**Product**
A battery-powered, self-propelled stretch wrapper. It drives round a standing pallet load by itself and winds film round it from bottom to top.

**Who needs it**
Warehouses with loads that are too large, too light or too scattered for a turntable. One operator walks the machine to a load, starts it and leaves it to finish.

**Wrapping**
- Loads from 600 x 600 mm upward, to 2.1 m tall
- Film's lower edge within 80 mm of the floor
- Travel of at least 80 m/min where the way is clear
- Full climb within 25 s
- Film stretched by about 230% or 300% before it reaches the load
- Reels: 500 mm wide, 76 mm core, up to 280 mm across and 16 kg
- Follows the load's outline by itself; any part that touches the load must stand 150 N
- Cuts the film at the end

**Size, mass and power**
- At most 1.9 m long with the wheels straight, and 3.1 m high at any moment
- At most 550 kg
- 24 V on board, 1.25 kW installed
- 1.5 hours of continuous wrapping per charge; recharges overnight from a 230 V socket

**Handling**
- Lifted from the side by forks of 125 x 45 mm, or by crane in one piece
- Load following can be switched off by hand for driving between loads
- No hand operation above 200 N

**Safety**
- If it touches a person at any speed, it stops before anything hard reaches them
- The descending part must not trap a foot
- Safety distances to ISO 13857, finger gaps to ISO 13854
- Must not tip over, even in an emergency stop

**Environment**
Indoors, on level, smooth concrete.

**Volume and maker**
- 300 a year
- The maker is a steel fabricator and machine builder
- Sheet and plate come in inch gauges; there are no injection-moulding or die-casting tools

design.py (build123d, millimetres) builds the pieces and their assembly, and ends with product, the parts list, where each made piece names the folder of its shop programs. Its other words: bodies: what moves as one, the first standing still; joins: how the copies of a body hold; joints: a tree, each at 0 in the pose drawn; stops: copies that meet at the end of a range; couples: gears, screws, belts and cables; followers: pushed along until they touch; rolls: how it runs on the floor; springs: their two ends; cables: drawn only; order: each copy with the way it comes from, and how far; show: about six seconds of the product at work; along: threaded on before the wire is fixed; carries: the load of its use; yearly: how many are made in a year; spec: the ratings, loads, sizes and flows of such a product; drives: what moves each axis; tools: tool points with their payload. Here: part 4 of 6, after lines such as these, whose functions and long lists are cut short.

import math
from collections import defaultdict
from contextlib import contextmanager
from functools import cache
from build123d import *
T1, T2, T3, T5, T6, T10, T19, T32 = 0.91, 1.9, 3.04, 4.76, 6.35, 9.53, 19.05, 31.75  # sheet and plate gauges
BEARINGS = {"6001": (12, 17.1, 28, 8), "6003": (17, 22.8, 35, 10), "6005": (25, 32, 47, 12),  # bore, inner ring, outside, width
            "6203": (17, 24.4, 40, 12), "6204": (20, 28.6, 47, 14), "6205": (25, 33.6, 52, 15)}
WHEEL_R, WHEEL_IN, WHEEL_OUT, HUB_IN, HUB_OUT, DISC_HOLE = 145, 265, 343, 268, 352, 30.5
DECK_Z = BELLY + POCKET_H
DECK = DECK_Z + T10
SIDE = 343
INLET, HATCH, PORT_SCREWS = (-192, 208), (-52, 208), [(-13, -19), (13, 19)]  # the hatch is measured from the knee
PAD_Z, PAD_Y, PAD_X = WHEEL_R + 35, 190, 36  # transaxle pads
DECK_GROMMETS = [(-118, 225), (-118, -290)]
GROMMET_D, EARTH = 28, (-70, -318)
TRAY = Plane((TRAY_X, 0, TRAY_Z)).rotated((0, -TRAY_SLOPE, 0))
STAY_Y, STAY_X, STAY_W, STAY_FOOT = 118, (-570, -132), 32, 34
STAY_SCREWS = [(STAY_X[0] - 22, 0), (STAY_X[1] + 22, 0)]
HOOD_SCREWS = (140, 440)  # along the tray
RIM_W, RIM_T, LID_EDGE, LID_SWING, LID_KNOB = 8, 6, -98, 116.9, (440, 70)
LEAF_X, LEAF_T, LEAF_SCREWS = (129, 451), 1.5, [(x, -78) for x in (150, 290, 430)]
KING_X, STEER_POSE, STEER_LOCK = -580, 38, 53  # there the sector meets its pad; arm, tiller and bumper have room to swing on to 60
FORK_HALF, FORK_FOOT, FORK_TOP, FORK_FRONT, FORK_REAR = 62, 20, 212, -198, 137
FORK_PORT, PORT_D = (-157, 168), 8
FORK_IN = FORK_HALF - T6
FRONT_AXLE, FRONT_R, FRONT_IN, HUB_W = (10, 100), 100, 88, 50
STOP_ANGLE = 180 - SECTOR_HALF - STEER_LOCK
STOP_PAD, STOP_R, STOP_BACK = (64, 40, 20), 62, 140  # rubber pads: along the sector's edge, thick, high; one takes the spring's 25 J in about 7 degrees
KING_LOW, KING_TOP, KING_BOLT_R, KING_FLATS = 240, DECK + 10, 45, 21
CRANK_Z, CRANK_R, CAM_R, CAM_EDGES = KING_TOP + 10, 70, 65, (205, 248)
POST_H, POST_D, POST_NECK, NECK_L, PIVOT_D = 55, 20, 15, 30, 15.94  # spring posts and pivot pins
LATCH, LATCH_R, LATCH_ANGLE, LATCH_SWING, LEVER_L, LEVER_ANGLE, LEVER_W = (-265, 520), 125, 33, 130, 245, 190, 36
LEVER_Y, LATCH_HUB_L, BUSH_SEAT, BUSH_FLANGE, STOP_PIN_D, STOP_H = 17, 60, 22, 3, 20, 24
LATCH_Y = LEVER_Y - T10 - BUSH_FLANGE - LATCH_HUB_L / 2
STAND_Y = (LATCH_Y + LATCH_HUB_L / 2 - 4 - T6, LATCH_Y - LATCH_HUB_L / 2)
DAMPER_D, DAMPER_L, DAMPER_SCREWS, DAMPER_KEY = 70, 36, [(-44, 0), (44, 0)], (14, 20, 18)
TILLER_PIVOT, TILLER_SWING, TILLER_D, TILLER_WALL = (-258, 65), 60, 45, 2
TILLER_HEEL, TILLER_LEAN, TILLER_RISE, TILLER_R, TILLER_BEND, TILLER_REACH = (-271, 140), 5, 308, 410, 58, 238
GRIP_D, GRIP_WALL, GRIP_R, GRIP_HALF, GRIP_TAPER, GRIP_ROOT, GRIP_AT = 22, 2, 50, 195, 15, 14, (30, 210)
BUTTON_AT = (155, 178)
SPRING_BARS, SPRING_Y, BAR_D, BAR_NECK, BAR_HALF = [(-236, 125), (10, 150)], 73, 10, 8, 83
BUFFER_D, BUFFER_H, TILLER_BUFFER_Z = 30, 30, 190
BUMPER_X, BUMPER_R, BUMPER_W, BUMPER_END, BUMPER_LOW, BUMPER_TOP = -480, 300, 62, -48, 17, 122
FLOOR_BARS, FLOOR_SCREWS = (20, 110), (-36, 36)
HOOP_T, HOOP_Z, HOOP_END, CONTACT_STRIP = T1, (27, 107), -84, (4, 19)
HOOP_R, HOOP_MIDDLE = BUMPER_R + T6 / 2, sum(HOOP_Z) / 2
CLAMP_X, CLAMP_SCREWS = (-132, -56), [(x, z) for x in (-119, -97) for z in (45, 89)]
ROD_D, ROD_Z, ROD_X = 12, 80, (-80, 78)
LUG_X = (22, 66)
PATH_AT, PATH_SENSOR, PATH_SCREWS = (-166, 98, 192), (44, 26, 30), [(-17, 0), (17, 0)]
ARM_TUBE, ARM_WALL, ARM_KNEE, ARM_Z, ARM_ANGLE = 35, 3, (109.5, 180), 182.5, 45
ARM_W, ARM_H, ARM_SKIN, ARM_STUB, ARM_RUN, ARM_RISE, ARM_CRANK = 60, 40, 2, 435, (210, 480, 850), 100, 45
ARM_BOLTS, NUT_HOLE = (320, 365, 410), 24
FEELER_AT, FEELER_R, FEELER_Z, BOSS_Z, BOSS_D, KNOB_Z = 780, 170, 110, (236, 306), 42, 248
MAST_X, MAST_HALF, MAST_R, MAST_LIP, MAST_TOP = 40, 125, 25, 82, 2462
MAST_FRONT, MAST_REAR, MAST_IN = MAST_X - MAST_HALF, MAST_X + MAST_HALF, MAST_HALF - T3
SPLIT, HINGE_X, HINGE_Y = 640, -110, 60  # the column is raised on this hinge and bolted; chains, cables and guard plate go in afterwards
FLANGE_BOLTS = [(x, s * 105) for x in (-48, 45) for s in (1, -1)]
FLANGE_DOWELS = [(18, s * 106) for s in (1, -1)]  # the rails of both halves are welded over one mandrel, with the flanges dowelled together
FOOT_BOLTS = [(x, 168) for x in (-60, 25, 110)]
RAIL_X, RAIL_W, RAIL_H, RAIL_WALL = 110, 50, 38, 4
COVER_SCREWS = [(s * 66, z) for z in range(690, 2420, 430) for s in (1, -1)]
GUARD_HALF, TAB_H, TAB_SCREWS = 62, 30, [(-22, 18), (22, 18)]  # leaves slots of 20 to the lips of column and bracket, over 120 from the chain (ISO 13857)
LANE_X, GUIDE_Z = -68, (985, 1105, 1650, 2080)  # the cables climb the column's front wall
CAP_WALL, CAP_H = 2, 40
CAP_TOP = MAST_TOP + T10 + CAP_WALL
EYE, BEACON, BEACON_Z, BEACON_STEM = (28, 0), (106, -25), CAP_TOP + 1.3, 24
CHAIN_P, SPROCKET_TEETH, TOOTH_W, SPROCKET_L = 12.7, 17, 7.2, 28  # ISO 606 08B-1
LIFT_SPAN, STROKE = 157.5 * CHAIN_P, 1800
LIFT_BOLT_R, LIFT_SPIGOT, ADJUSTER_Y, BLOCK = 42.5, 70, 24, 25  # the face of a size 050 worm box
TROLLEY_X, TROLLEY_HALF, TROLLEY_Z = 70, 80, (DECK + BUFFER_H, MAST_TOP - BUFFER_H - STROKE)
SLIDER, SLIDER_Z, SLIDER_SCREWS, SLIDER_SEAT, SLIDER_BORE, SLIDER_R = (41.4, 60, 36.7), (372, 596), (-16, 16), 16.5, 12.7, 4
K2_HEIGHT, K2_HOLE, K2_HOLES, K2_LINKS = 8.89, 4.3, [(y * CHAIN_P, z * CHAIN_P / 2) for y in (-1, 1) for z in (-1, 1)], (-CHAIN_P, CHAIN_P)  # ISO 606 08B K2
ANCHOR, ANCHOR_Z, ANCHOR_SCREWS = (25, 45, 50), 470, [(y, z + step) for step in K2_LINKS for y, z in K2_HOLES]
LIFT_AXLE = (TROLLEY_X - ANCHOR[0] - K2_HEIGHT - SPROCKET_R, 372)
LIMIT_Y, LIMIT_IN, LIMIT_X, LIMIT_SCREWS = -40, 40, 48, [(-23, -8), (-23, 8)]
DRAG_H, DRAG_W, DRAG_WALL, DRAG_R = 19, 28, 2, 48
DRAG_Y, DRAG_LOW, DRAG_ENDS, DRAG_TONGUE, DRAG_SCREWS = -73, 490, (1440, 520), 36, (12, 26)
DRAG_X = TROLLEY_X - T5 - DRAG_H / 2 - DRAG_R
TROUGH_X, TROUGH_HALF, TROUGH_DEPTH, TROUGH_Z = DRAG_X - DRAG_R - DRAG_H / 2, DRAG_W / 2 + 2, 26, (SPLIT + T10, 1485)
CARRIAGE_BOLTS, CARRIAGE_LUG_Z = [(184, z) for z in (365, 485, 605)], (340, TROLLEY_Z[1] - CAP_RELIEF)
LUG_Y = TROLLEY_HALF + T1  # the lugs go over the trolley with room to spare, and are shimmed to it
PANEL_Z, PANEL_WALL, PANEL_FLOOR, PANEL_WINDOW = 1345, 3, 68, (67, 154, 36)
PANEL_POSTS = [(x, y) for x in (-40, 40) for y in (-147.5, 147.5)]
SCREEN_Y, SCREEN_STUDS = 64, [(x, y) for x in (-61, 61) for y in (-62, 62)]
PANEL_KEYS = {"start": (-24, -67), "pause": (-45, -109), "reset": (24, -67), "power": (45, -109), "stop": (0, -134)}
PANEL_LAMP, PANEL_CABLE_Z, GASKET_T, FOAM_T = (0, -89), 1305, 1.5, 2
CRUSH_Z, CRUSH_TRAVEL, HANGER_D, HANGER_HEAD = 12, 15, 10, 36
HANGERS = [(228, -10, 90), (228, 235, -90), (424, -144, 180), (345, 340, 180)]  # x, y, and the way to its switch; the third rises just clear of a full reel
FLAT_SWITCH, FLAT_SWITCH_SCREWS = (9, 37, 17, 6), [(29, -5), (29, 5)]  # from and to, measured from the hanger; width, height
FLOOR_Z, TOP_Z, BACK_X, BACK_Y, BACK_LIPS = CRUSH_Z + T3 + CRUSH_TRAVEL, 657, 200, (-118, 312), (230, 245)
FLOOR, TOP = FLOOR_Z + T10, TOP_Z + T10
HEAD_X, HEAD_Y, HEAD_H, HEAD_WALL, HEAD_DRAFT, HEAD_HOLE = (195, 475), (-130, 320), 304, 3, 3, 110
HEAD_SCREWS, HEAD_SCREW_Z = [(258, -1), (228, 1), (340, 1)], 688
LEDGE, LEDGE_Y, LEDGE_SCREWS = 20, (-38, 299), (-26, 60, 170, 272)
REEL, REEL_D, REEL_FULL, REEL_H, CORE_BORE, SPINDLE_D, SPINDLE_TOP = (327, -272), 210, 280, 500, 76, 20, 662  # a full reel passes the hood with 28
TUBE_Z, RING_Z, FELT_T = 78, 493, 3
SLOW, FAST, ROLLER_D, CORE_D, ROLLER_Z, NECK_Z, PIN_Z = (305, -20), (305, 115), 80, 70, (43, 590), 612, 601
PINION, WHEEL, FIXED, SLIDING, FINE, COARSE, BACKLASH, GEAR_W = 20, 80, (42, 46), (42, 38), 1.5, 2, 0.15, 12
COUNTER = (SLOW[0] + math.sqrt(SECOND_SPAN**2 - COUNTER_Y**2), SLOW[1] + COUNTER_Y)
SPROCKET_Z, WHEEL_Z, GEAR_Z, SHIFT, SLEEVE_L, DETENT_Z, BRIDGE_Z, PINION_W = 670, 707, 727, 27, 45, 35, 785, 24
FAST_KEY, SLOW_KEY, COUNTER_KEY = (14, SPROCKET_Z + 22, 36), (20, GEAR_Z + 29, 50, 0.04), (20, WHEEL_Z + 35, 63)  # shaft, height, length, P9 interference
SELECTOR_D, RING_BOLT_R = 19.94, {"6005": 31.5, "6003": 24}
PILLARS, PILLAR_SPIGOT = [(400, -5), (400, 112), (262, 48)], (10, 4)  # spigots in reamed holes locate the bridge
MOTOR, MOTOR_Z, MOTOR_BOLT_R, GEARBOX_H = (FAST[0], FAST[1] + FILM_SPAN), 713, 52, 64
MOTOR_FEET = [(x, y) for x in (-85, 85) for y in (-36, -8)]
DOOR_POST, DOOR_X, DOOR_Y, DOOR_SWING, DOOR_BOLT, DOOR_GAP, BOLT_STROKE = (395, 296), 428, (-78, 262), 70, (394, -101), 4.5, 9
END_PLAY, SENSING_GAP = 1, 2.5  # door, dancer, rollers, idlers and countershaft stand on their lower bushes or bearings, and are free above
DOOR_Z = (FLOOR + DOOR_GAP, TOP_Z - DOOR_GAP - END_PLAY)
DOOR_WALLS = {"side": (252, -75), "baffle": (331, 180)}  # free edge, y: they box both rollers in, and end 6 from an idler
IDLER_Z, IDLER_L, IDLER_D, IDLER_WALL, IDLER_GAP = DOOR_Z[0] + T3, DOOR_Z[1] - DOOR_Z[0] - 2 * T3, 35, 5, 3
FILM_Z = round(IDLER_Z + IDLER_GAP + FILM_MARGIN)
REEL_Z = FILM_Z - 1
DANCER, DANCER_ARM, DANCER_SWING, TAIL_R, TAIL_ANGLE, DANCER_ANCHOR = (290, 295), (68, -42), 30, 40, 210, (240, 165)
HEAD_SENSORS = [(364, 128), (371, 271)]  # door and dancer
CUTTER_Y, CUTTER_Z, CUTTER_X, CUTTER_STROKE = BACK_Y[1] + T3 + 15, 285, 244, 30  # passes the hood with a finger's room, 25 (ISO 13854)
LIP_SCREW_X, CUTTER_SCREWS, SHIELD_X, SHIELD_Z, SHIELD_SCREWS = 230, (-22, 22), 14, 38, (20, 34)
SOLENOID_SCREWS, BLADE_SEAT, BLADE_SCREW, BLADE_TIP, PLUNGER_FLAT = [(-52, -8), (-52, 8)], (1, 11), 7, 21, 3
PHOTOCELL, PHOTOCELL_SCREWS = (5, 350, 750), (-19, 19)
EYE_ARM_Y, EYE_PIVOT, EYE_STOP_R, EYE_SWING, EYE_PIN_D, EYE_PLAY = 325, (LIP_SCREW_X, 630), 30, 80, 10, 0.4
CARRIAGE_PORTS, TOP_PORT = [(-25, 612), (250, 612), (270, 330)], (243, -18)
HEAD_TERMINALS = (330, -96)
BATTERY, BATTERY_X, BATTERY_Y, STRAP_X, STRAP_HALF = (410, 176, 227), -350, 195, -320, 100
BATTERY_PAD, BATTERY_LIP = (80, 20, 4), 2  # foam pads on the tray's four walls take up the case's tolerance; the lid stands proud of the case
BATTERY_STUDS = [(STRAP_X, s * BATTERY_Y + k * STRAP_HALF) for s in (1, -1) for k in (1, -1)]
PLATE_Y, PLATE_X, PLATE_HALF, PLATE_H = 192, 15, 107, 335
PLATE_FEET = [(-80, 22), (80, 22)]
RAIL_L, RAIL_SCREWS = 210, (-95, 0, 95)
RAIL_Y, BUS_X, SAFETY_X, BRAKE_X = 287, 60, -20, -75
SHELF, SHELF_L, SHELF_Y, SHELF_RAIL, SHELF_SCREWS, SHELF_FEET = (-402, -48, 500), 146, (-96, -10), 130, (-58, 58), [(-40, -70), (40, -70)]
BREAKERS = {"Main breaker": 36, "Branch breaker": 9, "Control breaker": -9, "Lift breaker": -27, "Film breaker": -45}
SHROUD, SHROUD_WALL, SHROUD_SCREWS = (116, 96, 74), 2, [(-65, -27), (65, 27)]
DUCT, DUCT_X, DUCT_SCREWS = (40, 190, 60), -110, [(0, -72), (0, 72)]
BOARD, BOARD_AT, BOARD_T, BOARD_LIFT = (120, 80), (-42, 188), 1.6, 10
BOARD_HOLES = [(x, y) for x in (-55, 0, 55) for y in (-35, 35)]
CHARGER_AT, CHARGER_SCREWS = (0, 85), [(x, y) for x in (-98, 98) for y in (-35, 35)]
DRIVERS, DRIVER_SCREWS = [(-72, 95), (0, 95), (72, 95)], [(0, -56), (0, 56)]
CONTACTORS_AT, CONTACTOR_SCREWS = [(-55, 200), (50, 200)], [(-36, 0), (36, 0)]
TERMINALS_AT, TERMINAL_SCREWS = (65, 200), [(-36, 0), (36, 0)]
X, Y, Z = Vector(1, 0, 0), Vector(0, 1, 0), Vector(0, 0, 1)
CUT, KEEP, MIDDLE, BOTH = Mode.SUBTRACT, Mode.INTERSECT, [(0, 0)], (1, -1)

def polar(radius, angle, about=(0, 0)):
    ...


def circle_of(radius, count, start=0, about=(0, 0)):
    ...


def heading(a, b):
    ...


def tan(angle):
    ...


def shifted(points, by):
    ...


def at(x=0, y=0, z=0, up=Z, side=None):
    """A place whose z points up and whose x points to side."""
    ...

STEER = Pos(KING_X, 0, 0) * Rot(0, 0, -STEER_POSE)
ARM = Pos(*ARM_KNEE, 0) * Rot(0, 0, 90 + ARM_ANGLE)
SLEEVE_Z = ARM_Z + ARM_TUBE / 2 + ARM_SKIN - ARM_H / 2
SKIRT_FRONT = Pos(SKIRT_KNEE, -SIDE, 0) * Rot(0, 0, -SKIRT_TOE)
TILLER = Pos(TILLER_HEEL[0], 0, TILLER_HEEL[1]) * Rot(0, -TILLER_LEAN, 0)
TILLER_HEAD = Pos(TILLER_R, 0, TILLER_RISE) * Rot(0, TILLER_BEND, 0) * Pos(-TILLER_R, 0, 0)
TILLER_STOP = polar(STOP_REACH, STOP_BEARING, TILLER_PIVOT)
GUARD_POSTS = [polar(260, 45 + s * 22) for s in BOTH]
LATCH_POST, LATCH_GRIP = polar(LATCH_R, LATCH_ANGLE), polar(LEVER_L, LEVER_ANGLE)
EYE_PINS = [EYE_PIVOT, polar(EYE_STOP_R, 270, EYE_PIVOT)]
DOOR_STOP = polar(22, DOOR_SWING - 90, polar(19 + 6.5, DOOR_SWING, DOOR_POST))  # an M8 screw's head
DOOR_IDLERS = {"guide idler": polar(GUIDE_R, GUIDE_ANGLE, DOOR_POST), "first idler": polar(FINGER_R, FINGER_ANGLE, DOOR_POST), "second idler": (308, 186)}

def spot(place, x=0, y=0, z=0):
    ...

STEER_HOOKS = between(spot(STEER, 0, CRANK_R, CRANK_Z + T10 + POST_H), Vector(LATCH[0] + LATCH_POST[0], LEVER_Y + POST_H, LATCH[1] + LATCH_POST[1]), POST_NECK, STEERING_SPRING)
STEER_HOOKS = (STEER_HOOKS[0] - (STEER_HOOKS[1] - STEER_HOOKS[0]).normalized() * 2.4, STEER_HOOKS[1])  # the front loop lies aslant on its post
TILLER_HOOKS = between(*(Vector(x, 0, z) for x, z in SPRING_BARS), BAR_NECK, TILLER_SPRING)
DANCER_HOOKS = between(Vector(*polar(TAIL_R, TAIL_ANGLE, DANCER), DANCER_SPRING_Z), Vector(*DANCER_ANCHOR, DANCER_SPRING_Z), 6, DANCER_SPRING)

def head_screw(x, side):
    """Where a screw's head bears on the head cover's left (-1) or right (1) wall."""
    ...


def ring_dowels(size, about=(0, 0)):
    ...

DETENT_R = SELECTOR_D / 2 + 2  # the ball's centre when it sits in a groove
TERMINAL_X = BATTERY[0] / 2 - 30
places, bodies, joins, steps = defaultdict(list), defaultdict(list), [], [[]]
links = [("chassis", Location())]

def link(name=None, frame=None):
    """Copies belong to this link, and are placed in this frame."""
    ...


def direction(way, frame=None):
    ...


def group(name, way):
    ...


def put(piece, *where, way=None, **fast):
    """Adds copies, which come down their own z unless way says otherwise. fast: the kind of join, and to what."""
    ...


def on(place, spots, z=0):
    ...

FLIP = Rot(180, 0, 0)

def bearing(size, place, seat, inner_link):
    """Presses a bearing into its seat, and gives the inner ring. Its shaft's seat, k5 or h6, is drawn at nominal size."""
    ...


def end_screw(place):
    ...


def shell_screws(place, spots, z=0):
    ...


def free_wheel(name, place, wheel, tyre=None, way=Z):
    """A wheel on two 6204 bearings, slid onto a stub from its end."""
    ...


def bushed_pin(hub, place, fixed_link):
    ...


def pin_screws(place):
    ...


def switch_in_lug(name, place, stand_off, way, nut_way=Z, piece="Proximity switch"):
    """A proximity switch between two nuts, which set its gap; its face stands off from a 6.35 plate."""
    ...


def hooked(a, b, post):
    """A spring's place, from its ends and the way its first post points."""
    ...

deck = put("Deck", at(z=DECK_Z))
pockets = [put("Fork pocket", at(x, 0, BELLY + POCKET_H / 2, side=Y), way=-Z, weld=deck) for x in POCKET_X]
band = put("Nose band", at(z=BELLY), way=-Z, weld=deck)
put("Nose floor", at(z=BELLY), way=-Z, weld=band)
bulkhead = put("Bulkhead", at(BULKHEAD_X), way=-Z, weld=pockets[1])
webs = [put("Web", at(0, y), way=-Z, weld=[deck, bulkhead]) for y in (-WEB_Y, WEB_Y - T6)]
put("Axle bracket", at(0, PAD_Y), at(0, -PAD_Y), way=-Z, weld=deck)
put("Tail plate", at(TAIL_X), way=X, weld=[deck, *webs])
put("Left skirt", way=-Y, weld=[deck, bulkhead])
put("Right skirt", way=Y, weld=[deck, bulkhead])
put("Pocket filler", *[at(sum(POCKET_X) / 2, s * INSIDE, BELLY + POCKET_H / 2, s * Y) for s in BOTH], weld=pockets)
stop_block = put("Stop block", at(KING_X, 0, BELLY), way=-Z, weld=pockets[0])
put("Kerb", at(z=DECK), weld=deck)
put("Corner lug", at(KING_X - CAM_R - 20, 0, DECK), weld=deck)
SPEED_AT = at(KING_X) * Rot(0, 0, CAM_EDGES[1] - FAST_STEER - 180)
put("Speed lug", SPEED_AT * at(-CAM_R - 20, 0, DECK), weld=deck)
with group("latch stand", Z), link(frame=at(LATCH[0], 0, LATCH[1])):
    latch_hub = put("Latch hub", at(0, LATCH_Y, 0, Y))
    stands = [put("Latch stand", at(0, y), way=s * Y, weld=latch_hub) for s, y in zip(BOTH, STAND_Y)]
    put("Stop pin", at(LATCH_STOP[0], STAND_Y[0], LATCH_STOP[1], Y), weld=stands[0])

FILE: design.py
put("Battery tray", *[at(BATTERY_X, s * BATTERY_Y, DECK) for s in BOTH], weld=deck)
put("Guard tab", at(MAST_REAR - T2, 0, DECK), weld=deck)
for s in BOTH:
    put("Stop pad", at(KING_X, 0, FORK_TOP + 2) * Rot(0, 0, s * STOP_ANGLE) * at(STOP_R + STOP_PAD[0] / 2, -s * STOP_PAD[1] / 2), way=-Z, glue=stop_block)
put("Grommet", *on(at(z=DECK), DECK_GROMMETS), press=deck)
put("Wiring duct", at(DUCT_X, 0, DECK))
put("Button screw M4x10", *on(at(DUCT_X, 0, DECK), DUCT_SCREWS, 2))
put("Earth lug", at(*EARTH, DECK))
put("Button screw M5x10", at(*EARTH, DECK + 1))
INLET_AT, HATCH_AT = at(INLET[0], -SIDE, INLET[1], -Y), SKIRT_FRONT * at(HATCH[0], 0, HATCH[1], -Y)
put("Charging inlet", INLET_AT)
put("Service hatch", HATCH_AT)
put("Button screw M4x10", *on(INLET_AT, PORT_SCREWS, 4), *on(HATCH_AT, PORT_SCREWS, T2))

# Traction
put("Transaxle", at(z=WHEEL_R), way=-Z)
SIDES = (("right", 1), ("left", -1))
for side, s in SIDES:
    with link(f"{side} wheel"):
        put("Half shaft", at(z=WHEEL_R, up=s * Y), way="with the last")
PADS = [(k * PAD_X, s * PAD_Y) for k in BOTH for s in BOTH]
put("Cap screw M10x35", *on(at(z=WHEEL_R + 21, up=-Z), PADS))
for x, y in PADS:
    put("Lock nut M10", at(x, y, PAD_Z + T6), way=[Z * 25, Y * (-0.4 * y), X * (0.4 * x), Z * -400])
for side, s in SIDES:
    with link(f"{side} wheel", at(z=WHEEL_R, up=s * Y)):
        put("Key 8x7x50", at(z=HUB_IN + 32), way=X)
        put("Rear wheel")
        put("Wheel disc", at(z=WHEEL_OUT))
        put("Disc washer", at(z=HUB_OUT + CAP_WALL))
        put("Hub cap", at(z=HUB_OUT))
        put("Locking button screw M8x20", at(z=HUB_OUT + 6))

# Kingpin and fork
with group("kingpin housing", Z), link(frame=at(KING_X)):
    housing, width = put("Kingpin housing", at(z=DECK)), BEARINGS["6205"][3]
    bearing("6205", at(z=KING_LOW + width, up=-Z), housing, "steering")
    with link("steering"):
        put("Kingpin spacer", at(z=KING_LOW + width))
    bearing("6205", at(z=KING_TOP - width), housing, "steering")
put("Cap screw M8x20", *on(at(KING_X, 0, KING_TOP), circle_of(KING_BOLT_R, 4, 45)))
PATH = at(*PATH_AT, -X)
with link("steering", STEER):
    with group("fork", -Z):
        top = put("Fork top", at(z=FORK_TOP))
        put("Kingpin", weld=top)
        put("Stop sector", at(z=FORK_TOP), weld=top)
        cheeks = [put("Fork cheek", at(0, y), way=s * Y, weld=top) for s, y in ((1, FORK_IN), (-1, -FORK_HALF))]
        put("Stop plate", at(FORK_FRONT), way=-X, weld=cheeks)
        put("Front axle", at(FRONT_AXLE[0], 0, FRONT_AXLE[1], Y), weld=cheeks)
        put("Spring bar", at(SPRING_BARS[1][0], 0, SPRING_BARS[1][1], Y), weld=cheeks)
        cross = put("Cross tube", at(ARM_KNEE[0], 0, ARM_Z, side=Y), way=Y, weld=cheeks)
        put("Arm stub", ARM * at(z=ARM_Z), weld=cross)
        put("Path lug", PATH, way=Y, weld=cheeks[0])
        put("Floor bar", *[at(x, 0, FORK_FOOT + LEDGE / 2) for x in FLOOR_BARS], way=-Z, weld=cheeks)
        for side, s in SIDES:
            free_wheel(f"{side} front wheel", at(FRONT_AXLE[0], s * FRONT_IN, FRONT_AXLE[1], s * Y), "Front wheel", way=[Z * (HUB_W + 0.5), Y * (300 * s)])
        put("Small grommet", at(FORK_PORT[0], FORK_HALF, FORK_PORT[1], Y), press=cheeks[0])
        put("Path sensor", PATH)
        put("Cap screw M4x35", *on(PATH, PATH_SCREWS, PATH_SENSOR[2]))
        tiller_buffer = put("Buffer", at(FORK_FRONT, 0, TILLER_BUFFER_Z, -X))
    put("Crank spacer", at(z=KING_TOP))
    with group("crank", Z):
        crank = put("Crank", at(z=CRANK_Z))
        put("Spring post", at(0, CRANK_R, CRANK_Z + T10), weld=crank)
    put("Washer M20", at(z=CRANK_Z + T10))
    put("Lock nut M20", at(z=CRANK_Z + T10 + 3))
CORNER_SWITCH = at(KING_X - CAM_R - 2, 0, CRANK_Z + T10 / 2, -X)
switch_in_lug("corner switch", CORNER_SWITCH, 18, [X * -24.8, Z * 200])
SPEED_SWITCH = SPEED_AT * at(-KING_X) * CORNER_SWITCH
switch_in_lug("speed switch", SPEED_SWITCH, 18, [Vector(direction(Z * 24.8, SPEED_SWITCH)), Z * 200])

# Steering spring and its latch
with link(frame=at(LATCH[0], 0, LATCH[1])):
    put("Bronze bush", *[at(0, LATCH_Y + s * LATCH_HUB_L / 2, 0, s * Y) for s in BOTH], press=latch_hub)
    DAMPER = at(0, STAND_Y[1], 0, -Y)
    with link("latch"):
        with group("latch", Y):
            lever = put("Latch lever", at(0, LEVER_Y))
            put("Latch shaft", DAMPER, weld=lever)
            put("Spring post", at(LATCH_POST[0], LEVER_Y, LATCH_POST[1], Y), weld=lever)
            put("Latch grip", at(LATCH_GRIP[0], LEVER_Y - T10, LATCH_GRIP[1], -Y))
        put("Key 5x5x18", DAMPER * at(z=DAMPER_KEY[1]), way=X)
    put("Damper case", DAMPER)
    with link("latch"):
        put("Damper rotor", DAMPER, way="with the last")
        put("Wide washer M5", DAMPER * at(z=DAMPER_L))
        put("Locking cap screw M5x12", DAMPER * at(z=DAMPER_L + 1.2))
    put("Cap screw M6x12", *on(DAMPER, DAMPER_SCREWS, 6))
NECKS = {"steering": STEER * at(0, CRANK_R, CRANK_Z + T10 + POST_H), "latch": at(LATCH[0] + LATCH_POST[0], LEVER_Y + POST_H, LATCH[1] + LATCH_POST[1], Y)}
for name, neck in NECKS.items():
    with link(name, neck):
        put("Spring keeper", at(z=-NECK_L / 2 - T3))
        put("Spring sleeve", at(z=-NECK_L / 2))
put("Steering spring", hooked(*STEER_HOOKS, Z), way=Z)
for name, neck in NECKS.items():
    with link(name, neck):
        put("Spring keeper", at(z=NECK_L / 2))
        put("Locking cap screw M8x45", at(z=NECK_L / 2 + T3))

# Bottom bracket, lift drive and trolley
RAILS = [at(RAIL_X, -MAST_IN), at(RAIL_X, MAST_IN, side=-X)]
LIFT_DRIVE = at(LIFT_AXLE[0], SPROCKET_L - TOOTH_W / 2, LIFT_AXLE[1], -Y)
with group("bottom bracket", Z):
    flange = put("Lower flange", at(z=SPLIT - T10))
    for side, place, y in zip(("Left bracket", "Right bracket"), RAILS, (-MAST_LIP - T6, MAST_LIP)):
        channel = put("Lower rail", place * at(z=DECK + 20), way=X, weld=put(side, way=-Z, weld=flange))
        put("Bracket lip", at(0, y), way=X, weld=channel)
    put("Hinge lug", *[at(HINGE_X, s * (HINGE_Y - T10 / 2), SPLIT) for s in BOTH], way=-X, weld=flange)
    put("Chain guard", at(HINGE_X + 15, 0, SPLIT - T10), way=-X, weld=flange)
    put("Dowel 8x20", *on(at(z=SPLIT - T10), FLANGE_DOWELS), press=flange)
    with group("lift drive", [Y * -6, Z * -400]):
        put("Lift gearmotor", at(LIFT_AXLE[0], 0, LIFT_AXLE[1]))
        with link("lift sprocket", LIFT_DRIVE):
            put("Lift shaft", way="with the last")
            put("Key 6x6x22", at(z=SPROCKET_L / 2), way=X)
            put("Lift sprocket")
            end_screw(at(z=SPROCKET_L))
    put("Cap screw M8x16", *on(at(LIFT_AXLE[0], MAST_IN + T6, LIFT_AXLE[1], Y), circle_of(LIFT_BOLT_R, 4, 45)))
FEET = [(x, s * y) for x, y in FOOT_BOLTS for s in BOTH]
put("Washer M10", *on(at(z=DECK + T6), FEET))
put("Hex bolt M10x20", *on(at(z=DECK + T6 + 2), FEET))


def end_of_stroke(z, up):
    put("Sensing plate", at(LIMIT_X, LIMIT_Y, z, up))
    put("Cap screw M5x12", *on(at(LIMIT_X, LIMIT_Y, z, up), LIMIT_SCREWS, T3))
    return put("Buffer", at(TROLLEY_X + T6 / 2, 0, z, up))


low_buffer = end_of_stroke(DECK, Z)
LIMIT_SWITCHES = [at(LIMIT_X + 2, LIMIT_Y, z, X) for z in (TROLLEY_Z[0] + LIMIT_IN, TROLLEY_Z[1] - LIMIT_IN)]
with group("trolley", Z), link("carriage"):
    trolley = put("Trolley")
    put("Chain anchor", at(TROLLEY_X, 0, ANCHOR_Z), way=-X, weld=trolley)
    put("Cable tab", at(TROLLEY_X, DRAG_Y, DRAG_ENDS[1]), way=-X, weld=trolley)
    for name, place in zip(("lower limit", "upper limit"), LIMIT_SWITCHES):
        switch_in_lug(name, place, TROLLEY_X - LIMIT_X - 2, X, -X)
    for place in [at(RAIL_X, s * TROLLEY_HALF, z, s * Y) for s in BOTH for z in SLIDER_Z]:
        put("Shim", place)
        put("Slider", place * at(z=T1))
        put("Washer M6", *on(place, [(0, y) for y in SLIDER_SCREWS], T1 + SLIDER_SEAT))
        put("Cap screw M6x25", *on(place, [(0, y) for y in SLIDER_SCREWS], T1 + SLIDER_SEAT + 1.6))

# Column, idler and chain
IDLER = at(LIFT_AXLE[0], 0, LIFT_AXLE[1] + LIFT_SPAN)
ADJUSTERS = [(0, s * ADJUSTER_Y) for s in BOTH]
with group("column", Z):
    left_half = put("Left column")
    column = [left_half, put("Right column", way=Y, weld=left_half)]
    for place, half in zip(RAILS, column):
        put("Upper rail", place * at(z=SPLIT + 0.5), weld=half)
    guides = [put("Cable guide", at(z=z), weld=left_half) for z in GUIDE_Z]
    for y, z in COVER_SCREWS:
        put("Clinch nut M5", at(MAST_FRONT + T3, y, z, X), press=column[y > 0])
    flange = put("Upper flange", at(z=SPLIT), way=-Z, weld=column)
    put("Chain trough", at(TROUGH_X, DRAG_Y), weld=[flange, *guides[:2]])
    put("Hinge lug", *[at(HINGE_X, s * (HINGE_Y + T10 / 2), SPLIT, -Z) for s in BOTH], way=-X, weld=flange)
    mast_top = put("Mast top", at(z=MAST_TOP), weld=column)
    put("Guard tab", at(MAST_REAR - T2, 0, MAST_TOP, -Z), way=X, weld=mast_top)
    put("Grommet", at(MAST_X, -MAST_HALF, PANEL_CABLE_Z, -Y), press=left_half)
    put("Mast cap", at(MAST_X, 0, CAP_TOP))
    put("Lifting eye", at(*EYE, MAST_TOP + T10))
    put("Thin nut M12", at(*EYE, MAST_TOP, -Z))
    put("Beacon gasket", at(*BEACON, CAP_TOP))
    put("Beacon", at(*BEACON, BEACON_Z))
    put("Thin nut M16x1.5", at(*BEACON, MAST_TOP, -Z))
    top_buffer = end_of_stroke(MAST_TOP, -Z)
    put("Chain adjuster", *on(at(LIFT_AXLE[0], 0, MAST_TOP + T10 - 0.5), ADJUSTERS), way=-Z)
    put("Nut M8", *on(IDLER, ADJUSTERS, BLOCK / 2), way=-Z)
    with group("idler", -Z), link(frame=IDLER):
        with link("idler sprocket"):
            bearing("6203", at(0, 6, 0, -Y), put("Idler sprocket", at(up=-Y, side=-X)), "chassis")
        put("Idler axle", at(up=Y, side=Z))
        put("Sprocket spacer", *[at(0, s * 6, 0, s * Y) for s in BOTH])
        put("Adjuster block", *[at(up=s * Y, side=Z) for s in BOTH])
    put("Nut M8", *on(IDLER * FLIP, ADJUSTERS, BLOCK / 2))
put("Cap screw M10x35", *[at(HINGE_X, s * (HINGE_Y + T10), SPLIT, s * Y) for s in BOTH])
for s in BOTH:
    put("Lock nut M10", at(HINGE_X, s * (HINGE_Y - T10), SPLIT, -s * Y), way=[Y * (-20 * s), X * -100])
for x, y in FLANGE_BOLTS:
    put("Cap screw M10x20", at(x, y, SPLIT + T10), way=[Z * 100, X * (20 - x), Y * -y, X * 300])
put("Lift chain", at(LIFT_AXLE[0], 0, LIFT_AXLE[1], -Y), way="opened")
with link("carriage"):
    put("Chain attachment", *[at(TROLLEY_X - ANCHOR[0], 0, ANCHOR_Z + z) for z in K2_LINKS], way="with the last")
    for y, z in ANCHOR_SCREWS:
        put("Cap screw M4x12", at(TROLLEY_X - ANCHOR[0] - 1.5, y, ANCHOR_Z + z, -X), way=[X * -20, Z * 300, X * 300])
put("Energy chain", at(DRAG_X, DRAG_Y, DRAG_LOW), way="threaded")
with link("carriage"):
    put("Energy chain end", at(TROLLEY_X - T5, DRAG_Y, DRAG_ENDS[1]), way="with the last")
    put("Button screw M4x8", *[at(TROLLEY_X - T5 - DRAG_WALL, DRAG_Y, DRAG_ENDS[1] + z, -X) for z in DRAG_SCREWS], way=[X * -20, Z * 300, X * 300])
for z in DRAG_SCREWS:
    put("Button screw M4x10", at(TROUGH_X + DRAG_WALL, DRAG_Y, DRAG_ENDS[0] + z, X))
    put("Nut M4", at(TROUGH_X - T2, DRAG_Y, DRAG_ENDS[0] + z, -X), way=[X * -10, Y * 50, X * -200])
put("Guard plate", at(MAST_REAR), way=X)
put("Button screw M5x10", *[at(MAST_REAR, y, z, X) for y, h in TAB_SCREWS for z in (DECK + TAB_H + h, MAST_TOP - TAB_H - h)])

# Panel
PANEL = at(MAST_X, -MAST_HALF, PANEL_Z, -Y)
FACE = PANEL * at(z=PANEL_FLOOR + GASKET_T)
put("Panel shell", PANEL)
put("Panel gasket", PANEL * at(z=PANEL_FLOOR))
with link(frame=FACE), group("panel", Z):
    plate = put("Face plate")
    put("Panel post", *[at(x, y, 0, -Z) for x, y in PANEL_POSTS], weld=plate)
    put("Touchscreen", at(0, SCREEN_Y, T2))
    put("Screen glass", at(0, SCREEN_Y, T2), way="with the last")
    put("Nut M4", *[at(x, y + SCREEN_Y, 0, -Z) for x, y in SCREEN_STUDS])
    put("Push button", at(*PANEL_KEYS["start"], T2), at(*PANEL_KEYS["pause"], T2))
    put("Reset button", at(*PANEL_KEYS["reset"], T2))
    put("Power knob", at(*PANEL_KEYS["power"], T2))
    put("Stop legend", at(*PANEL_KEYS["stop"], T2))
    put("Emergency stop", at(*PANEL_KEYS["stop"], T2 + 1))
    put("Pilot lamp", at(*PANEL_LAMP, T2))
    put("Thin nut M12x1", at(*PANEL_LAMP, 0, -Z))
    put("Ring nut", *[at(x, y, 0, -Z) for x, y in PANEL_KEYS.values()])
put("Cap screw M5x12", *[PANEL * at(x, y, -T3, -Z) for x, y in PANEL_POSTS], way=[Y * 95, X * -200])
put("Mast cover", at(MAST_FRONT), way=-X)
put("Button screw M5x10", *[at(MAST_FRONT - T2, y, z, -X) for y, z in COVER_SCREWS])

# Electrics, batteries and hood
CONTROLS, POWER = at(PLATE_X, -PLATE_Y, DECK, -Y), at(PLATE_X, PLATE_Y, DECK, Y, -X)
for frame, plate in ((CONTROLS, "Control plate"), (POWER, "Power plate")):
    with link(frame=frame):
        put(plate, way=Y)
        put("Cap screw M6x12", *[at(x, T5, z, Y) for x, z in PLATE_FEET])
        put("DIN rail", at(0, RAIL_Y))
        put("Button screw M4x10", *on(at(0, RAIL_Y, 1), [(x, 0) for x in RAIL_SCREWS]))


def screwed_on(piece, place, screws):
    put(piece, place)
    put("Button screw M4x10", *on(place, screws, 3))


with link(frame=CONTROLS):
    for piece, x in (("PLC", -47), ("Extension module", 31), ("Analogue module", 77)):
        put(piece, at(x, RAIL_Y), snap="DIN rail-1")
    screwed_on("Charger", at(*CHARGER_AT), CHARGER_SCREWS)
    screwed_on("Terminal strip", at(*TERMINALS_AT), TERMINAL_SCREWS)
    put("Board spacer", *on(at(*BOARD_AT), BOARD_HOLES))
    put("Relay board", at(*BOARD_AT, BOARD_LIFT))
    put("Cap screw M3x6", *on(at(*BOARD_AT), BOARD_HOLES, BOARD_LIFT + BOARD_T))
with link(frame=POWER):
    for piece, x in (("Distribution block", BUS_X), ("Safety relay", SAFETY_X), ("Braking relay", BRAKE_X)):
        put(piece, at(x, RAIL_Y), snap="DIN rail-2")
    for place in CONTACTORS_AT:
        screwed_on("Contactor", at(*place), CONTACTOR_SCREWS)
    for place in DRIVERS:
        screwed_on("Motor driver", at(*place), DRIVER_SCREWS)
put("Breaker shelf", at(SHELF[0]))
put("Hex bolt M6x12", *on(at(SHELF[0], 0, DECK + T3), SHELF_FEET), way=[Z * 30, Y * 69, Z * 400])
with link(frame=at(*SHELF)):
    breaker_rail = put("Breaker rail")
    put("Button screw M4x10", *[at(x, 0, 1) for x in SHELF_SCREWS])
    for piece, x in BREAKERS.items():
        put(piece, at(x), snap=breaker_rail)
    screwed_on("Breaker shroud", at(), SHROUD_SCREWS)
LID = DECK + T2 + BATTERY[2]
for n, s in enumerate(BOTH, 1):
    for k in range(4):
        put("Battery pad", at(BATTERY_X, s * BATTERY_Y, DECK + 18) * Rot(0, 0, 90 * k) * at(BATTERY[k % 2] / 2 - BATTERY_LIP, up=X), way=Z, glue=f"Battery tray-{n}")
    put("Battery", at(BATTERY_X, s * BATTERY_Y, DECK + T2))
    ends = [stud for stud in BATTERY_STUDS if stud[1] * s > 0]
    put("Battery stud", *on(at(z=DECK_Z + 260), ends))
    put("Battery strap", at(STRAP_X, s * BATTERY_Y, LID))
    put("Lock nut M8", *on(at(z=LID + T6), ends))
    put("Hood stay", at(0, s * STAY_Y))
    put("Hex bolt M6x16", *on(at(0, s * STAY_Y, DECK + T6), STAY_SCREWS))
put("Battery fuse", at(BATTERY_X + TERMINAL_X, BATTERY_Y, LID), clamp="Battery-1")
put("Hood", way=[Z * 370, X * -1000])
with link(frame=Location(TRAY)):
    shell_screws(at(), [(x, STAY_Y) for x in HOOD_SCREWS])
    put("Hatch rim", glue="Hood-1")
    with group("lid", Z), link("lid"):
        put("Tray lid", at(z=RIM_T))
        put("Lid leaf")
        with link("chassis"):
            put("Fixed leaf", way="with the last")
        put("Button screw M4x8", *on(at(z=RIM_T + T2 + LEAF_T), LEAF_SCREWS), at(*LID_KNOB, RIM_T, -Z))
        put("Nut M4", *[at(x, y, RIM_T, -Z) for x, y in LEAF_SCREWS])
        put("Lid knob", at(*LID_KNOB, RIM_T + T2))
    shell_screws(at(z=LEAF_T), [(x, -STAY_Y) for x in HOOD_SCREWS])


# Carriage
def meshed(angle, teeth, centre, other_teeth, other):
    """The angle at which a gear at other meshes with one that stands at angle."""
    line = heading(centre, other)
    return line + 180 + 180 / other_teeth + (line - angle) * teeth / other_teeth


def idler(name, centre, way):
    holder = links[-1][0]
    with group(name, way), link(frame=at(*centre, IDLER_Z)):
        with link(name):
            tube, inset = put("Idler tube"), IDLER_GAP + BEARINGS["6001"][3]
            rings = [bearing("6001", place, tube, holder) for place in (at(z=inset, up=-Z), at(z=IDLER_L - inset - END_PLAY))]
        put("Idler shaft", press=rings[0])  # the upper ring slides on it
        put("Idler spacer", at(z=IDLER_GAP, up=-Z), at(z=IDLER_L - IDLER_GAP - END_PLAY))


def both_ends(centre):
    return at(*centre, DOOR_Z[0], -Z), at(*centre, DOOR_Z[1])


def counter_bearing(z, name, screw):
    with group(name, Z):
        ring = put("Counter housing", at(*COUNTER, z))
        inner = bearing("6003", at(*COUNTER, z + 10, -Z), ring, "countershaft")
        put("Dowel 3x16", *on(at(z=z - 6), ring_dowels("6003", COUNTER)), way=-Z, press=ring)
    for piece, height in (("Washer M5", 14), (screw, 15)):
        put(piece, *on(at(*COUNTER, z + height), circle_of(RING_BOLT_R["6003"], 3)))
    return inner


COUNTER_TURN = meshed(0, PINION, FAST, WHEEL, COUNTER)
SLOW_TURN, SECOND_TURN = (meshed(COUNTER_TURN, fixed, COUNTER, sliding, SLOW) for fixed, sliding in zip(FIXED, SLIDING))
FAST_AT, COUNTER_AT, SLOW_AT = at(*FAST), at(*COUNTER) * Rot(0, 0, COUNTER_TURN), at(*SLOW) * Rot(0, 0, SLOW_TURN)
DANCER_ROLLER = shifted([DANCER_ARM], DANCER)[0]
DETENT = SLOW_AT * at(-DETENT_R, 0, GEAR_Z + DETENT_Z, -X)
CUTTER = at(CUTTER_X, CUTTER_Y, CUTTER_Z)
PLATE_SWITCHES = [at(x, y, FLOOR) * Rot(0, 0, way) for x, y, way in HANGERS]

with group("carriage", X), link("carriage"):
    floor = put("Carriage floor", at(z=FLOOR_Z))
    back = put("Carriage back", weld=floor)
    put("Ledge", at(BACK_X + T5 + LEDGE / 2, 0, TOP_Z - LEDGE / 2), way=X, weld=back)
    put("Carriage lug", at(0, LUG_Y), at(0, -LUG_Y - T10), way=-X, weld=back)
    put("Spindle boss", at(*REEL, FLOOR), weld=floor)
    put("Roller stub", at(*SLOW), at(*FAST), press=floor)
    put("Polymer bush", at(*DANCER, FLOOR), press=floor)
    put("Grommet", *[at(BACK_X, y, z, -X) for y, z in CARRIAGE_PORTS], press=back)
    for place in PLATE_SWITCHES:
        put("Plate switch", place)
        put("Cap screw M3x10", *on(place, FLAT_SWITCH_SCREWS, 3))
        with link("crush plate"):
            put("Plate hanger", place, way=[Z * 40, X * 25, Z * 700])
    for name, frame, shaft in (("slow roller", SLOW_AT, "Selector shaft"), ("fast roller", FAST_AT, "Fast journal")):
        with group(name, Z), link(name, frame):
            core = put("Roller core")
            put("Roller sleeve", overmould=core, way="poured")  # it is pressed and cured on in a mould
            head, foot = put("Roller head", press=core), put("Roller foot", at(z=ROLLER_Z[0]), way=-Z, press=core)
            put(shaft, press=head)
            put("Spring pin", at(-20, 0, PIN_Z, X), press=head)
            bearing("6003", at(z=ROLLER_Z[0] + 10, up=-Z), foot, "carriage")
    with group("dancer", Z), link("dancer"):
        put("Dancer arm", at(*DANCER, DOOR_Z[0]))
        low_dancer_pin = put("Locking cap screw M6x16", at(*polar(TAIL_R, TAIL_ANGLE, DANCER), DOOR_Z[0] + T3))
        put("Thin nut M6", at(*polar(TAIL_R, TAIL_ANGLE, DANCER), DOOR_Z[0], -Z))
        idler("exit idler", DANCER, Z)
        idler("dancer idler", DANCER_ROLLER, Z)
        put("Dancer arm", at(*DANCER, DOOR_Z[1] - T3))
        put("Dancer pivot", *both_ends(DANCER))
        put("Button screw M6x12", *both_ends(DANCER_ROLLER))
        with group("dancer pin", [Z * -60, X * -200]):
            dancer_pin = put("Cap screw M6x40", at(*polar(TAIL_R, TAIL_ANGLE, DANCER), TOP - 42, -Z))
            put("Nut M6", at(*polar(TAIL_R, TAIL_ANGLE, DANCER), DOOR_Z[1] - T3, -Z), way=Z)
    put("Door post", at(*DOOR_POST, FLOOR))
    put("Locking button screw M8x20", at(*DOOR_POST, FLOOR_Z, -Z))
    door_stop = put("Cap screw M8x10", at(*DOOR_STOP, FLOOR))
    with link("crush plate"):
        put("Crush plate", at(z=CRUSH_Z), way=-Z)
        put("Locking button screw M5x10", *[at(x, y, CRUSH_Z, -Z) for x, y, _ in HANGERS])
    with group("door", Z), link("door"):
        door = put("Door")
        for name, (_, y) in DOOR_WALLS.items():
            put(f"Door {name}", at(0, y), way=-X, weld=door)
        put("Bolt pad", *[place * at(z=-T3) for place in both_ends(DOOR_BOLT)], way=-X, weld=door)
        put("Door bush", *both_ends(DOOR_POST), press=door)
        for name, centre in DOOR_IDLERS.items():
            idler(name, centre, -X)
            put("Button screw M6x12", *both_ends(centre))
        BOLTS_AT = {"upper door bolt": at(*DOOR_BOLT, DOOR_Z[1] - T3 - T10, -Z), "lower door bolt": at(*DOOR_BOLT, DOOR_Z[0] + T3 + T10)}
        for name, place in BOLTS_AT.items():
            put("Door bolt body", place, way=[Vector(direction(Z * 30, place)), Y * -200])
            with link(name):
                put("Door bolt pin", place, way="with the last")
    with group("carriage top", Z):
        top = put("Carriage top", at(z=TOP_Z))
        put("Cover tab", *[at(x, HEAD_Y[s > 0] - s * (HEAD_WALL + T10 * tan(HEAD_DRAFT)), TOP, side=s * X) for x, s in HEAD_SCREWS], weld=top)
        for n, screw in enumerate(HEAD_SCREWS, 1):
            put("Clinch nut M5", head_screw(*screw) * at(z=-HEAD_WALL - T3, up=-Z), press=f"Cover tab-{n}")
        put("Polymer bush", at(*DANCER, TOP_Z, -Z), press=top)
        put("Grommet", at(*TOP_PORT, TOP), press=top)
        for name, centre in (("slow roller", SLOW), ("fast roller", FAST)):
            with group(f"{name} housing", -Z):
                ring = put("Roller housing", at(*centre, TOP_Z, -Z))
                bearing("6005", at(*centre, TOP_Z - BEARINGS["6005"][3]), ring, name)
                put("Dowel 3x16", *on(at(z=TOP_Z - 8), ring_dowels("6005", centre)), press=ring)
            put("Cap screw M5x20", *on(at(*centre, TOP), circle_of(RING_BOLT_R["6005"], 3)))
        put("Pillar", *on(at(z=TOP), PILLARS))
        put("Flange screw M6x16", *[at(x, y, TOP_Z, -Z) for x, y in PILLARS])
        with group("spring anchor", -Z):
            put("Cap screw M6x40", at(*DANCER_ANCHOR, TOP - 40, -Z))
            put("Nut M6", at(*DANCER_ANCHOR, TOP_Z, -Z), way=Z)
    put("Cap screw M8x20", *on(at(z=TOP), [DOOR_POST, *[(BACK_X + T5 + LEDGE / 2, y) for y in LEDGE_SCREWS]]))
    put("Dancer spring", hooked(*DANCER_HOOKS, Z), way=[X * -18, Z * -100])
    for piece, centre in zip(("Guard switch", "Dancer sensor"), HEAD_SENSORS):
        put(piece, at(*centre, DOOR_Z[1] + SENSING_GAP))
        put("Thin nut M12x1", at(*centre, TOP))
    screwed_on("Terminal strip", at(*HEAD_TERMINALS, TOP), TERMINAL_SCREWS)

    # Gear train: 20 to 80, then 42 to 42 for 300% or 46 to 38 for 230%
    foot_ring = counter_bearing(TOP, "lower counter bearing", "Cap screw M5x25")
    with link("fast roller", FAST_AT * at(z=SPROCKET_Z)):
        put("Key 5x5x36", at(z=FAST_KEY[1] - SPROCKET_Z), way=[X * 8, Z * 200])
        put("Film sprocket")
        put("Set screw M6x6", at(-12.98, 0, 11, -X))
        put("Pinion", at(z=SPROCKET_L))
        put("Wide washer M6", at(z=SPROCKET_L + PINION_W))
        put("Locking cap screw M6x14", at(z=SPROCKET_L + PINION_W + 1.6))
    with link("countershaft", COUNTER_AT):
        with group("countershaft", Z):
            put("Countershaft", press=foot_ring)
            put("Key 6x6x63", at(z=COUNTER_KEY[1]), way=X)
        put("Reduction gear", at(z=WHEEL_Z))
        put("Fixed gear 42", at(z=GEAR_Z))
    with link("slow roller", SLOW_AT):
        put("Key 6x6x50", at(z=SLOW_KEY[1]), way=[X * 8, Z * 100], press="Selector shaft-1")
    with link("selector"):
        with group("sliding gear", Z):
            put("Sliding gear 38", at(*SLOW, GEAR_Z + GEAR_W + 1) * Rot(0, 0, SECOND_TURN), press=put("Sliding gear 42", SLOW_AT * at(z=GEAR_Z)))
        with link("slow roller", SLOW_AT):
            end_screw(at(z=GEAR_Z + SLEEVE_L + SHIFT))
            selector_stop = f"End washer-{len(places['End washer'])}"
        put("Selector cup", SLOW_AT * at(z=GEAR_Z))
        put("Detent body", DETENT, way=[Vector(direction(Z * 25, DETENT)), Z * 200])
        with link("detent"):
            put("Detent ball", DETENT, way="with the last")
    with link("countershaft", COUNTER_AT * at(z=GEAR_Z + 2 * GEAR_W + 1 + SHIFT + END_PLAY, up=-Z)):
        put("Fixed gear 46", way=-Z)
        put("Set screw M6x6", at(-15.98, 0, SHIFT, -X))
    put("Bridge", at(z=BRIDGE_Z))
    put("Flange screw M6x16", *on(at(z=BRIDGE_Z + T6), PILLARS))
    counter_bearing(BRIDGE_Z + T6, "upper counter bearing", "Cap screw M5x20")
    with group("film drive", Z), link(frame=at(*MOTOR)):
        put("Motor bracket")
        put("Film gearmotor", at(z=MOTOR_Z))
        with link("film motor", at(z=SPROCKET_Z, side=-X)):
            put("Film shaft", way="with the last")
            put("Key 5x5x18", at(z=17), way=[X * 8, Z * -60])
            put("Film sprocket", way=-Z)
            put("Set screw M6x6", at(-13, 0, 11, -X), way=[X * -20, Z * -60])
        put("Cap screw M6x70", *on(at(z=MOTOR_Z + GEARBOX_H), circle_of(MOTOR_BOLT_R, 4, 45)))
    put("Locking cap screw M6x14", *on(at(*MOTOR, TOP + T6), MOTOR_FEET))
    put("Film chain", at(*FAST, SPROCKET_Z + SPROCKET_L - TOOTH_W / 2), way="opened")

    # Cutter
    with group("cutter", Y):
        put("Cutter bracket", at(0, BACK_Y[1], CUTTER_Z))
        put("Solenoid", CUTTER, way=Y)
        with link("cutter", CUTTER):
            put("Solenoid plunger", way="with the last")
            put("Blade", at(up=Y))
            put("Locking cap screw M3x5", at(BLADE_SCREW, T1, 0, Y))
        put("Button screw M4x8", *[at(CUTTER_X + x, BACK_Y[1], CUTTER_Z + z, -Y) for x, z in SOLENOID_SCREWS])
    put("Button screw M5x10", *[at(LIP_SCREW_X, BACK_Y[1] + T3, CUTTER_Z + z, Y) for z in CUTTER_SCREWS])
    put("Blade shield", *[at(LIP_SCREW_X + SHIELD_X, BACK_Y[1], CUTTER_Z + s * SHIELD_Z, s * Z, s * X) for s in BOTH], way=Y)
    put("Button screw M5x10", *[at(LIP_SCREW_X, BACK_Y[1] + T2, CUTTER_Z + s * (SHIELD_Z + z), Y) for z in SHIELD_SCREWS for s in BOTH])
    with group("head cover", Z):
        cover = put("Head cover", at(z=TOP_Z))
        put("Selector well", at(*SLOW, TOP_Z + HEAD_H - HEAD_WALL, -Z), glue=cover)
    put("Button screw M5x10", *[head_screw(*screw) for screw in HEAD_SCREWS])
    with link("selector"):
        put("Pull knob", at(*SLOW, GEAR_Z + 100))
    put("Head plug", at(*SLOW, TOP_Z + HEAD_H), press=cover)
    put("Photocell pin", *[at(x, BACK_Y[1], z, Y) for x, z in EYE_PINS])
    with link("photocell arm"):
        put("Photocell arm", way=Y)
        put("Photocell", at(*PHOTOCELL))
        put("Cap screw M4x35", *on(at(*PHOTOCELL), [(x, 0) for x in PHOTOCELL_SCREWS], 30))
    for piece, rise in (("Wide washer M5", 0), ("Locking cap screw M5x25", 1.2)):
        put(piece, *[at(x, EYE_ARM_Y + T5 + EYE_PLAY / 2 + rise, z, Y) for x, z in EYE_PINS])

with link("carriage"):
    put("Lug shim", at(0, TROLLEY_HALF), at(0, -LUG_Y), way=[Z * 700, X * 400])
    put("Locking cap screw M6x16", *[at(x, s * (LUG_Y + T10), z, s * Y) for s in BOTH for x, z in CARRIAGE_BOLTS])

# Reel: its weight on the friction disc gives the drag. The web of film isn't drawn
with link("carriage", at(*REEL)):
    put("Reel spindle")
    put("Friction disc", at(z=FLOOR), glue=floor)
    with group("core holder", Z), link("reel"):
        ring = put("Lower core ring")
        put("Upper core ring", at(z=RING_Z), press=put("Core tube", press=ring))
    put("Set collar", at(z=RING_Z + 40.5))
    put("Set screw M6x6", at(16, 0, RING_Z + 47.5, X))
    with link("reel"):
        put("Film core", at(z=REEL_Z), rests=ring)
        put("Film", at(z=FILM_Z), way="with the last")

# Tiller, bumper, guards and feeler
with link("steering", STEER):
    PIVOT, LOW_STOP = at(TILLER_PIVOT[0], 0, TILLER_PIVOT[1], Y), at(TILLER_STOP[0], 0, TILLER_STOP[1], Y)
    HEAD = TILLER * TILLER_HEAD
    with group("tiller", -X), link("tiller"):
        tube = put("Tiller tube", TILLER)
        for s in BOTH:
            put("Tiller grip", HEAD * at(z=sum(GRIP_AT) / 2, up=s * X, side=s * Y), way=s * Y, weld=tube)
        cheeks = [put("Tiller cheek", at(0, y), way=s * Y, weld=tube) for s, y in ((1, TILLER_D / 2), (-1, -TILLER_D / 2 - T6))]
        put("Tiller pad", at(FORK_FRONT - BUFFER_H, 0, TILLER_BUFFER_Z), way=X, weld=cheeks)
        put("Spring bar", at(SPRING_BARS[0][0], 0, SPRING_BARS[0][1], Y), weld=cheeks)
        bushed_pin(put("Pivot hub", PIVOT, weld=cheeks), PIVOT, "steering")
        put("Tiller button", *[HEAD * at(TILLER_D / 2, 0, z, X) for z in BUTTON_AT])
        put("Tiller plug", HEAD * at(z=TILLER_REACH), press=tube)
        put("Heel plug", TILLER * FLIP, way=[Vector(direction(move, TILLER)) for move in (Z * -18, X * -200)], press=tube)
    pin_screws(PIVOT)
    tiller_stop = put("Pivot pin", LOW_STOP * at(z=-FORK_IN), way=[X * 20, Z * -200])
    pin_screws(LOW_STOP)
    for s in BOTH:
        put("Tiller spring", Pos(0, s * SPRING_Y, 0) * hooked(*TILLER_HOOKS, Y), way=-Z)
    GUARDS = [Location(), Rot(0, 0, -90)]
    with group("safety ring", -Z):
        floor = put("Guard floor", at(z=FORK_FOOT))
        put("Guard post", *[place for guard in GUARDS for place in on(guard, GUARD_POSTS, FORK_FOOT)], weld=floor)
        for s in BOTH:
            lugs = [put("Guide lug", at(x, s * BUMPER_R, FORK_FOOT), weld=floor) for x in LUG_X]
            rod = put("Bumper rod", at(0, s * BUMPER_R, ROD_Z), way=-X, weld=lugs)
            put("Bumper clamp", at(0, s * BUMPER_R), way=-X, weld=rod)
        with group("hoop", Z):
            hoop = put("Bumper hoop", at(BUMPER_X))
            put("Contact strip", at(BUMPER_X), way=-X, glue=hoop)
        for s in BOTH:
            for x, z in CLAMP_SCREWS:
                shell_screws(at(x, s * (HOOP_R + HOOP_T), z, s * Y), MIDDLE)
        put("Bumper", at(BUMPER_X), glue=hoop)
        for guard in GUARDS:
            put("Side guard", guard)
            shell_screws(guard, GUARD_POSTS, BUMPER_TOP)
    put("Locking button screw M8x20", *[at(x, y, FORK_FOOT - T5, -Z) for x in FLOOR_BARS for y in FLOOR_SCREWS])
    with link(frame=ARM):
        with group("feeler arm", X):
            sleeve = put("Arm sleeve", at(z=SLEEVE_Z))
            riser = put("Arm riser", at(ARM_RUN[1], 0, SLEEVE_Z) * Rot(0, -ARM_CRANK, 0), way=X, weld=sleeve)
            head = put("Arm head", at(z=SLEEVE_Z + ARM_RISE), way=X, weld=riser)
            put("Arm boss", at(FEELER_AT), weld=head)
            put("Arm plug", at(ARM_RUN[2], 0, SLEEVE_Z + ARM_RISE), way=X, press=head)
            put("Feeler spindle", at(FEELER_AT, 0, FEELER_Z), way=-Z)
            put("Spring keeper", at(FEELER_AT, 0, BOSS_Z[1]))
            put("Locking button screw M8x20", at(FEELER_AT, 0, BOSS_Z[1] + T3))
            put("Clamp knob", at(FEELER_AT + 12.5, 0, KNOB_Z, X))
            free_wheel("feeler wheel", at(FEELER_AT, 0, FEELER_Z + HUB_W, -Z), "Feeler rim", "Feeler tyre")
        BOLTS = [(x, 0) for x in ARM_BOLTS]
        put("Washer M8", *on(at(z=SLEEVE_Z + ARM_H / 2), BOLTS))
        put("Hex bolt M8x50", *on(at(z=SLEEVE_Z + ARM_H / 2 + 1.6), BOLTS))
        put("Lock nut M8", *on(at(z=ARM_Z - ARM_TUBE / 2, up=-Z), BOLTS))


# ======== Cables

def cable(d, *stops, finish="black rubber"):
    """Runs from corner to corner, each on the link named before it. The corners are rounded to eight diameters, where there is room."""
    body, points = "chassis", []
    for stop in stops:
        if isinstance(stop, str):
            body = stop
        else:
            points.append((body, Vector(stop)))
    legs = [b - a for (_, a), (_, b) in zip(points, points[1:])]
    through = [(*points[0], legs[0])]
    for (body, corner), before, after in zip(points[1:], legs, legs[1:]):
        reach = min(8 * d * tan(before.get_angle(after) / 2), 0.48 * before.length, 0.48 * after.length)
        ends = [(-reach, before), (reach, after)] if reach > 1 else [(0, after)]
        through += [(body, corner + leg.normalized() * step, leg) for step, leg in ends]
    through.append((*points[-1], legs[-1]))
    return {"d": d, "finish": finish, "through": [[body, [round(v, 2) for v in p], [round(v, 4) for v in way.normalized()]] for body, p, way in through]}


def run(frame, *points):
    return [spot(frame, *p) for p in points]


def tail(frame, x, y, z, out=25):
    """Leaves a terminal straight up."""
    return run(frame, (x, y, z), (x, y, z + out))


LANES = iter([(DUCT_X + x, DECK + 17 + 7 * row) for row in range(6) for x in (-13.5, -4.5, 4.5, 13.5)])


def through_duct():
    """The duct's next free lane, from right to left."""
    x, z = next(LANES)
    return [(x, s * 165, z) for s in BOTH]


def from_plate(s, z):
    """Round the front edge of the power plate (1) or the control plate (-1)."""
    return [(-88, s * 285, z), (-114, s * 245, z), (-114, s * 195, z)]


def from_power(z):
    """From the power plate down and through the duct."""
    return [*from_plate(1, z), *through_duct()]


def to_power(z):
    return from_power(z)[::-1]


def crossing(z):
    """From the power plate to the control plate."""
    return [*from_power(z), *from_plate(-1, z)[::-1]]


def into_mast(y, z, row=0):
    """From the control plate into the bottom bracket's open front, and up in one of two rows."""
    x = 7 * row - 49
    return [(-80, -280, z), (-103, -245, z), (-103, -105, z), (-85, -58, z), (x, y, z + 8), (x, y, SPLIT + 40), (LANE_X - 3.5 + 7 * row, y, SPLIT + 160)]
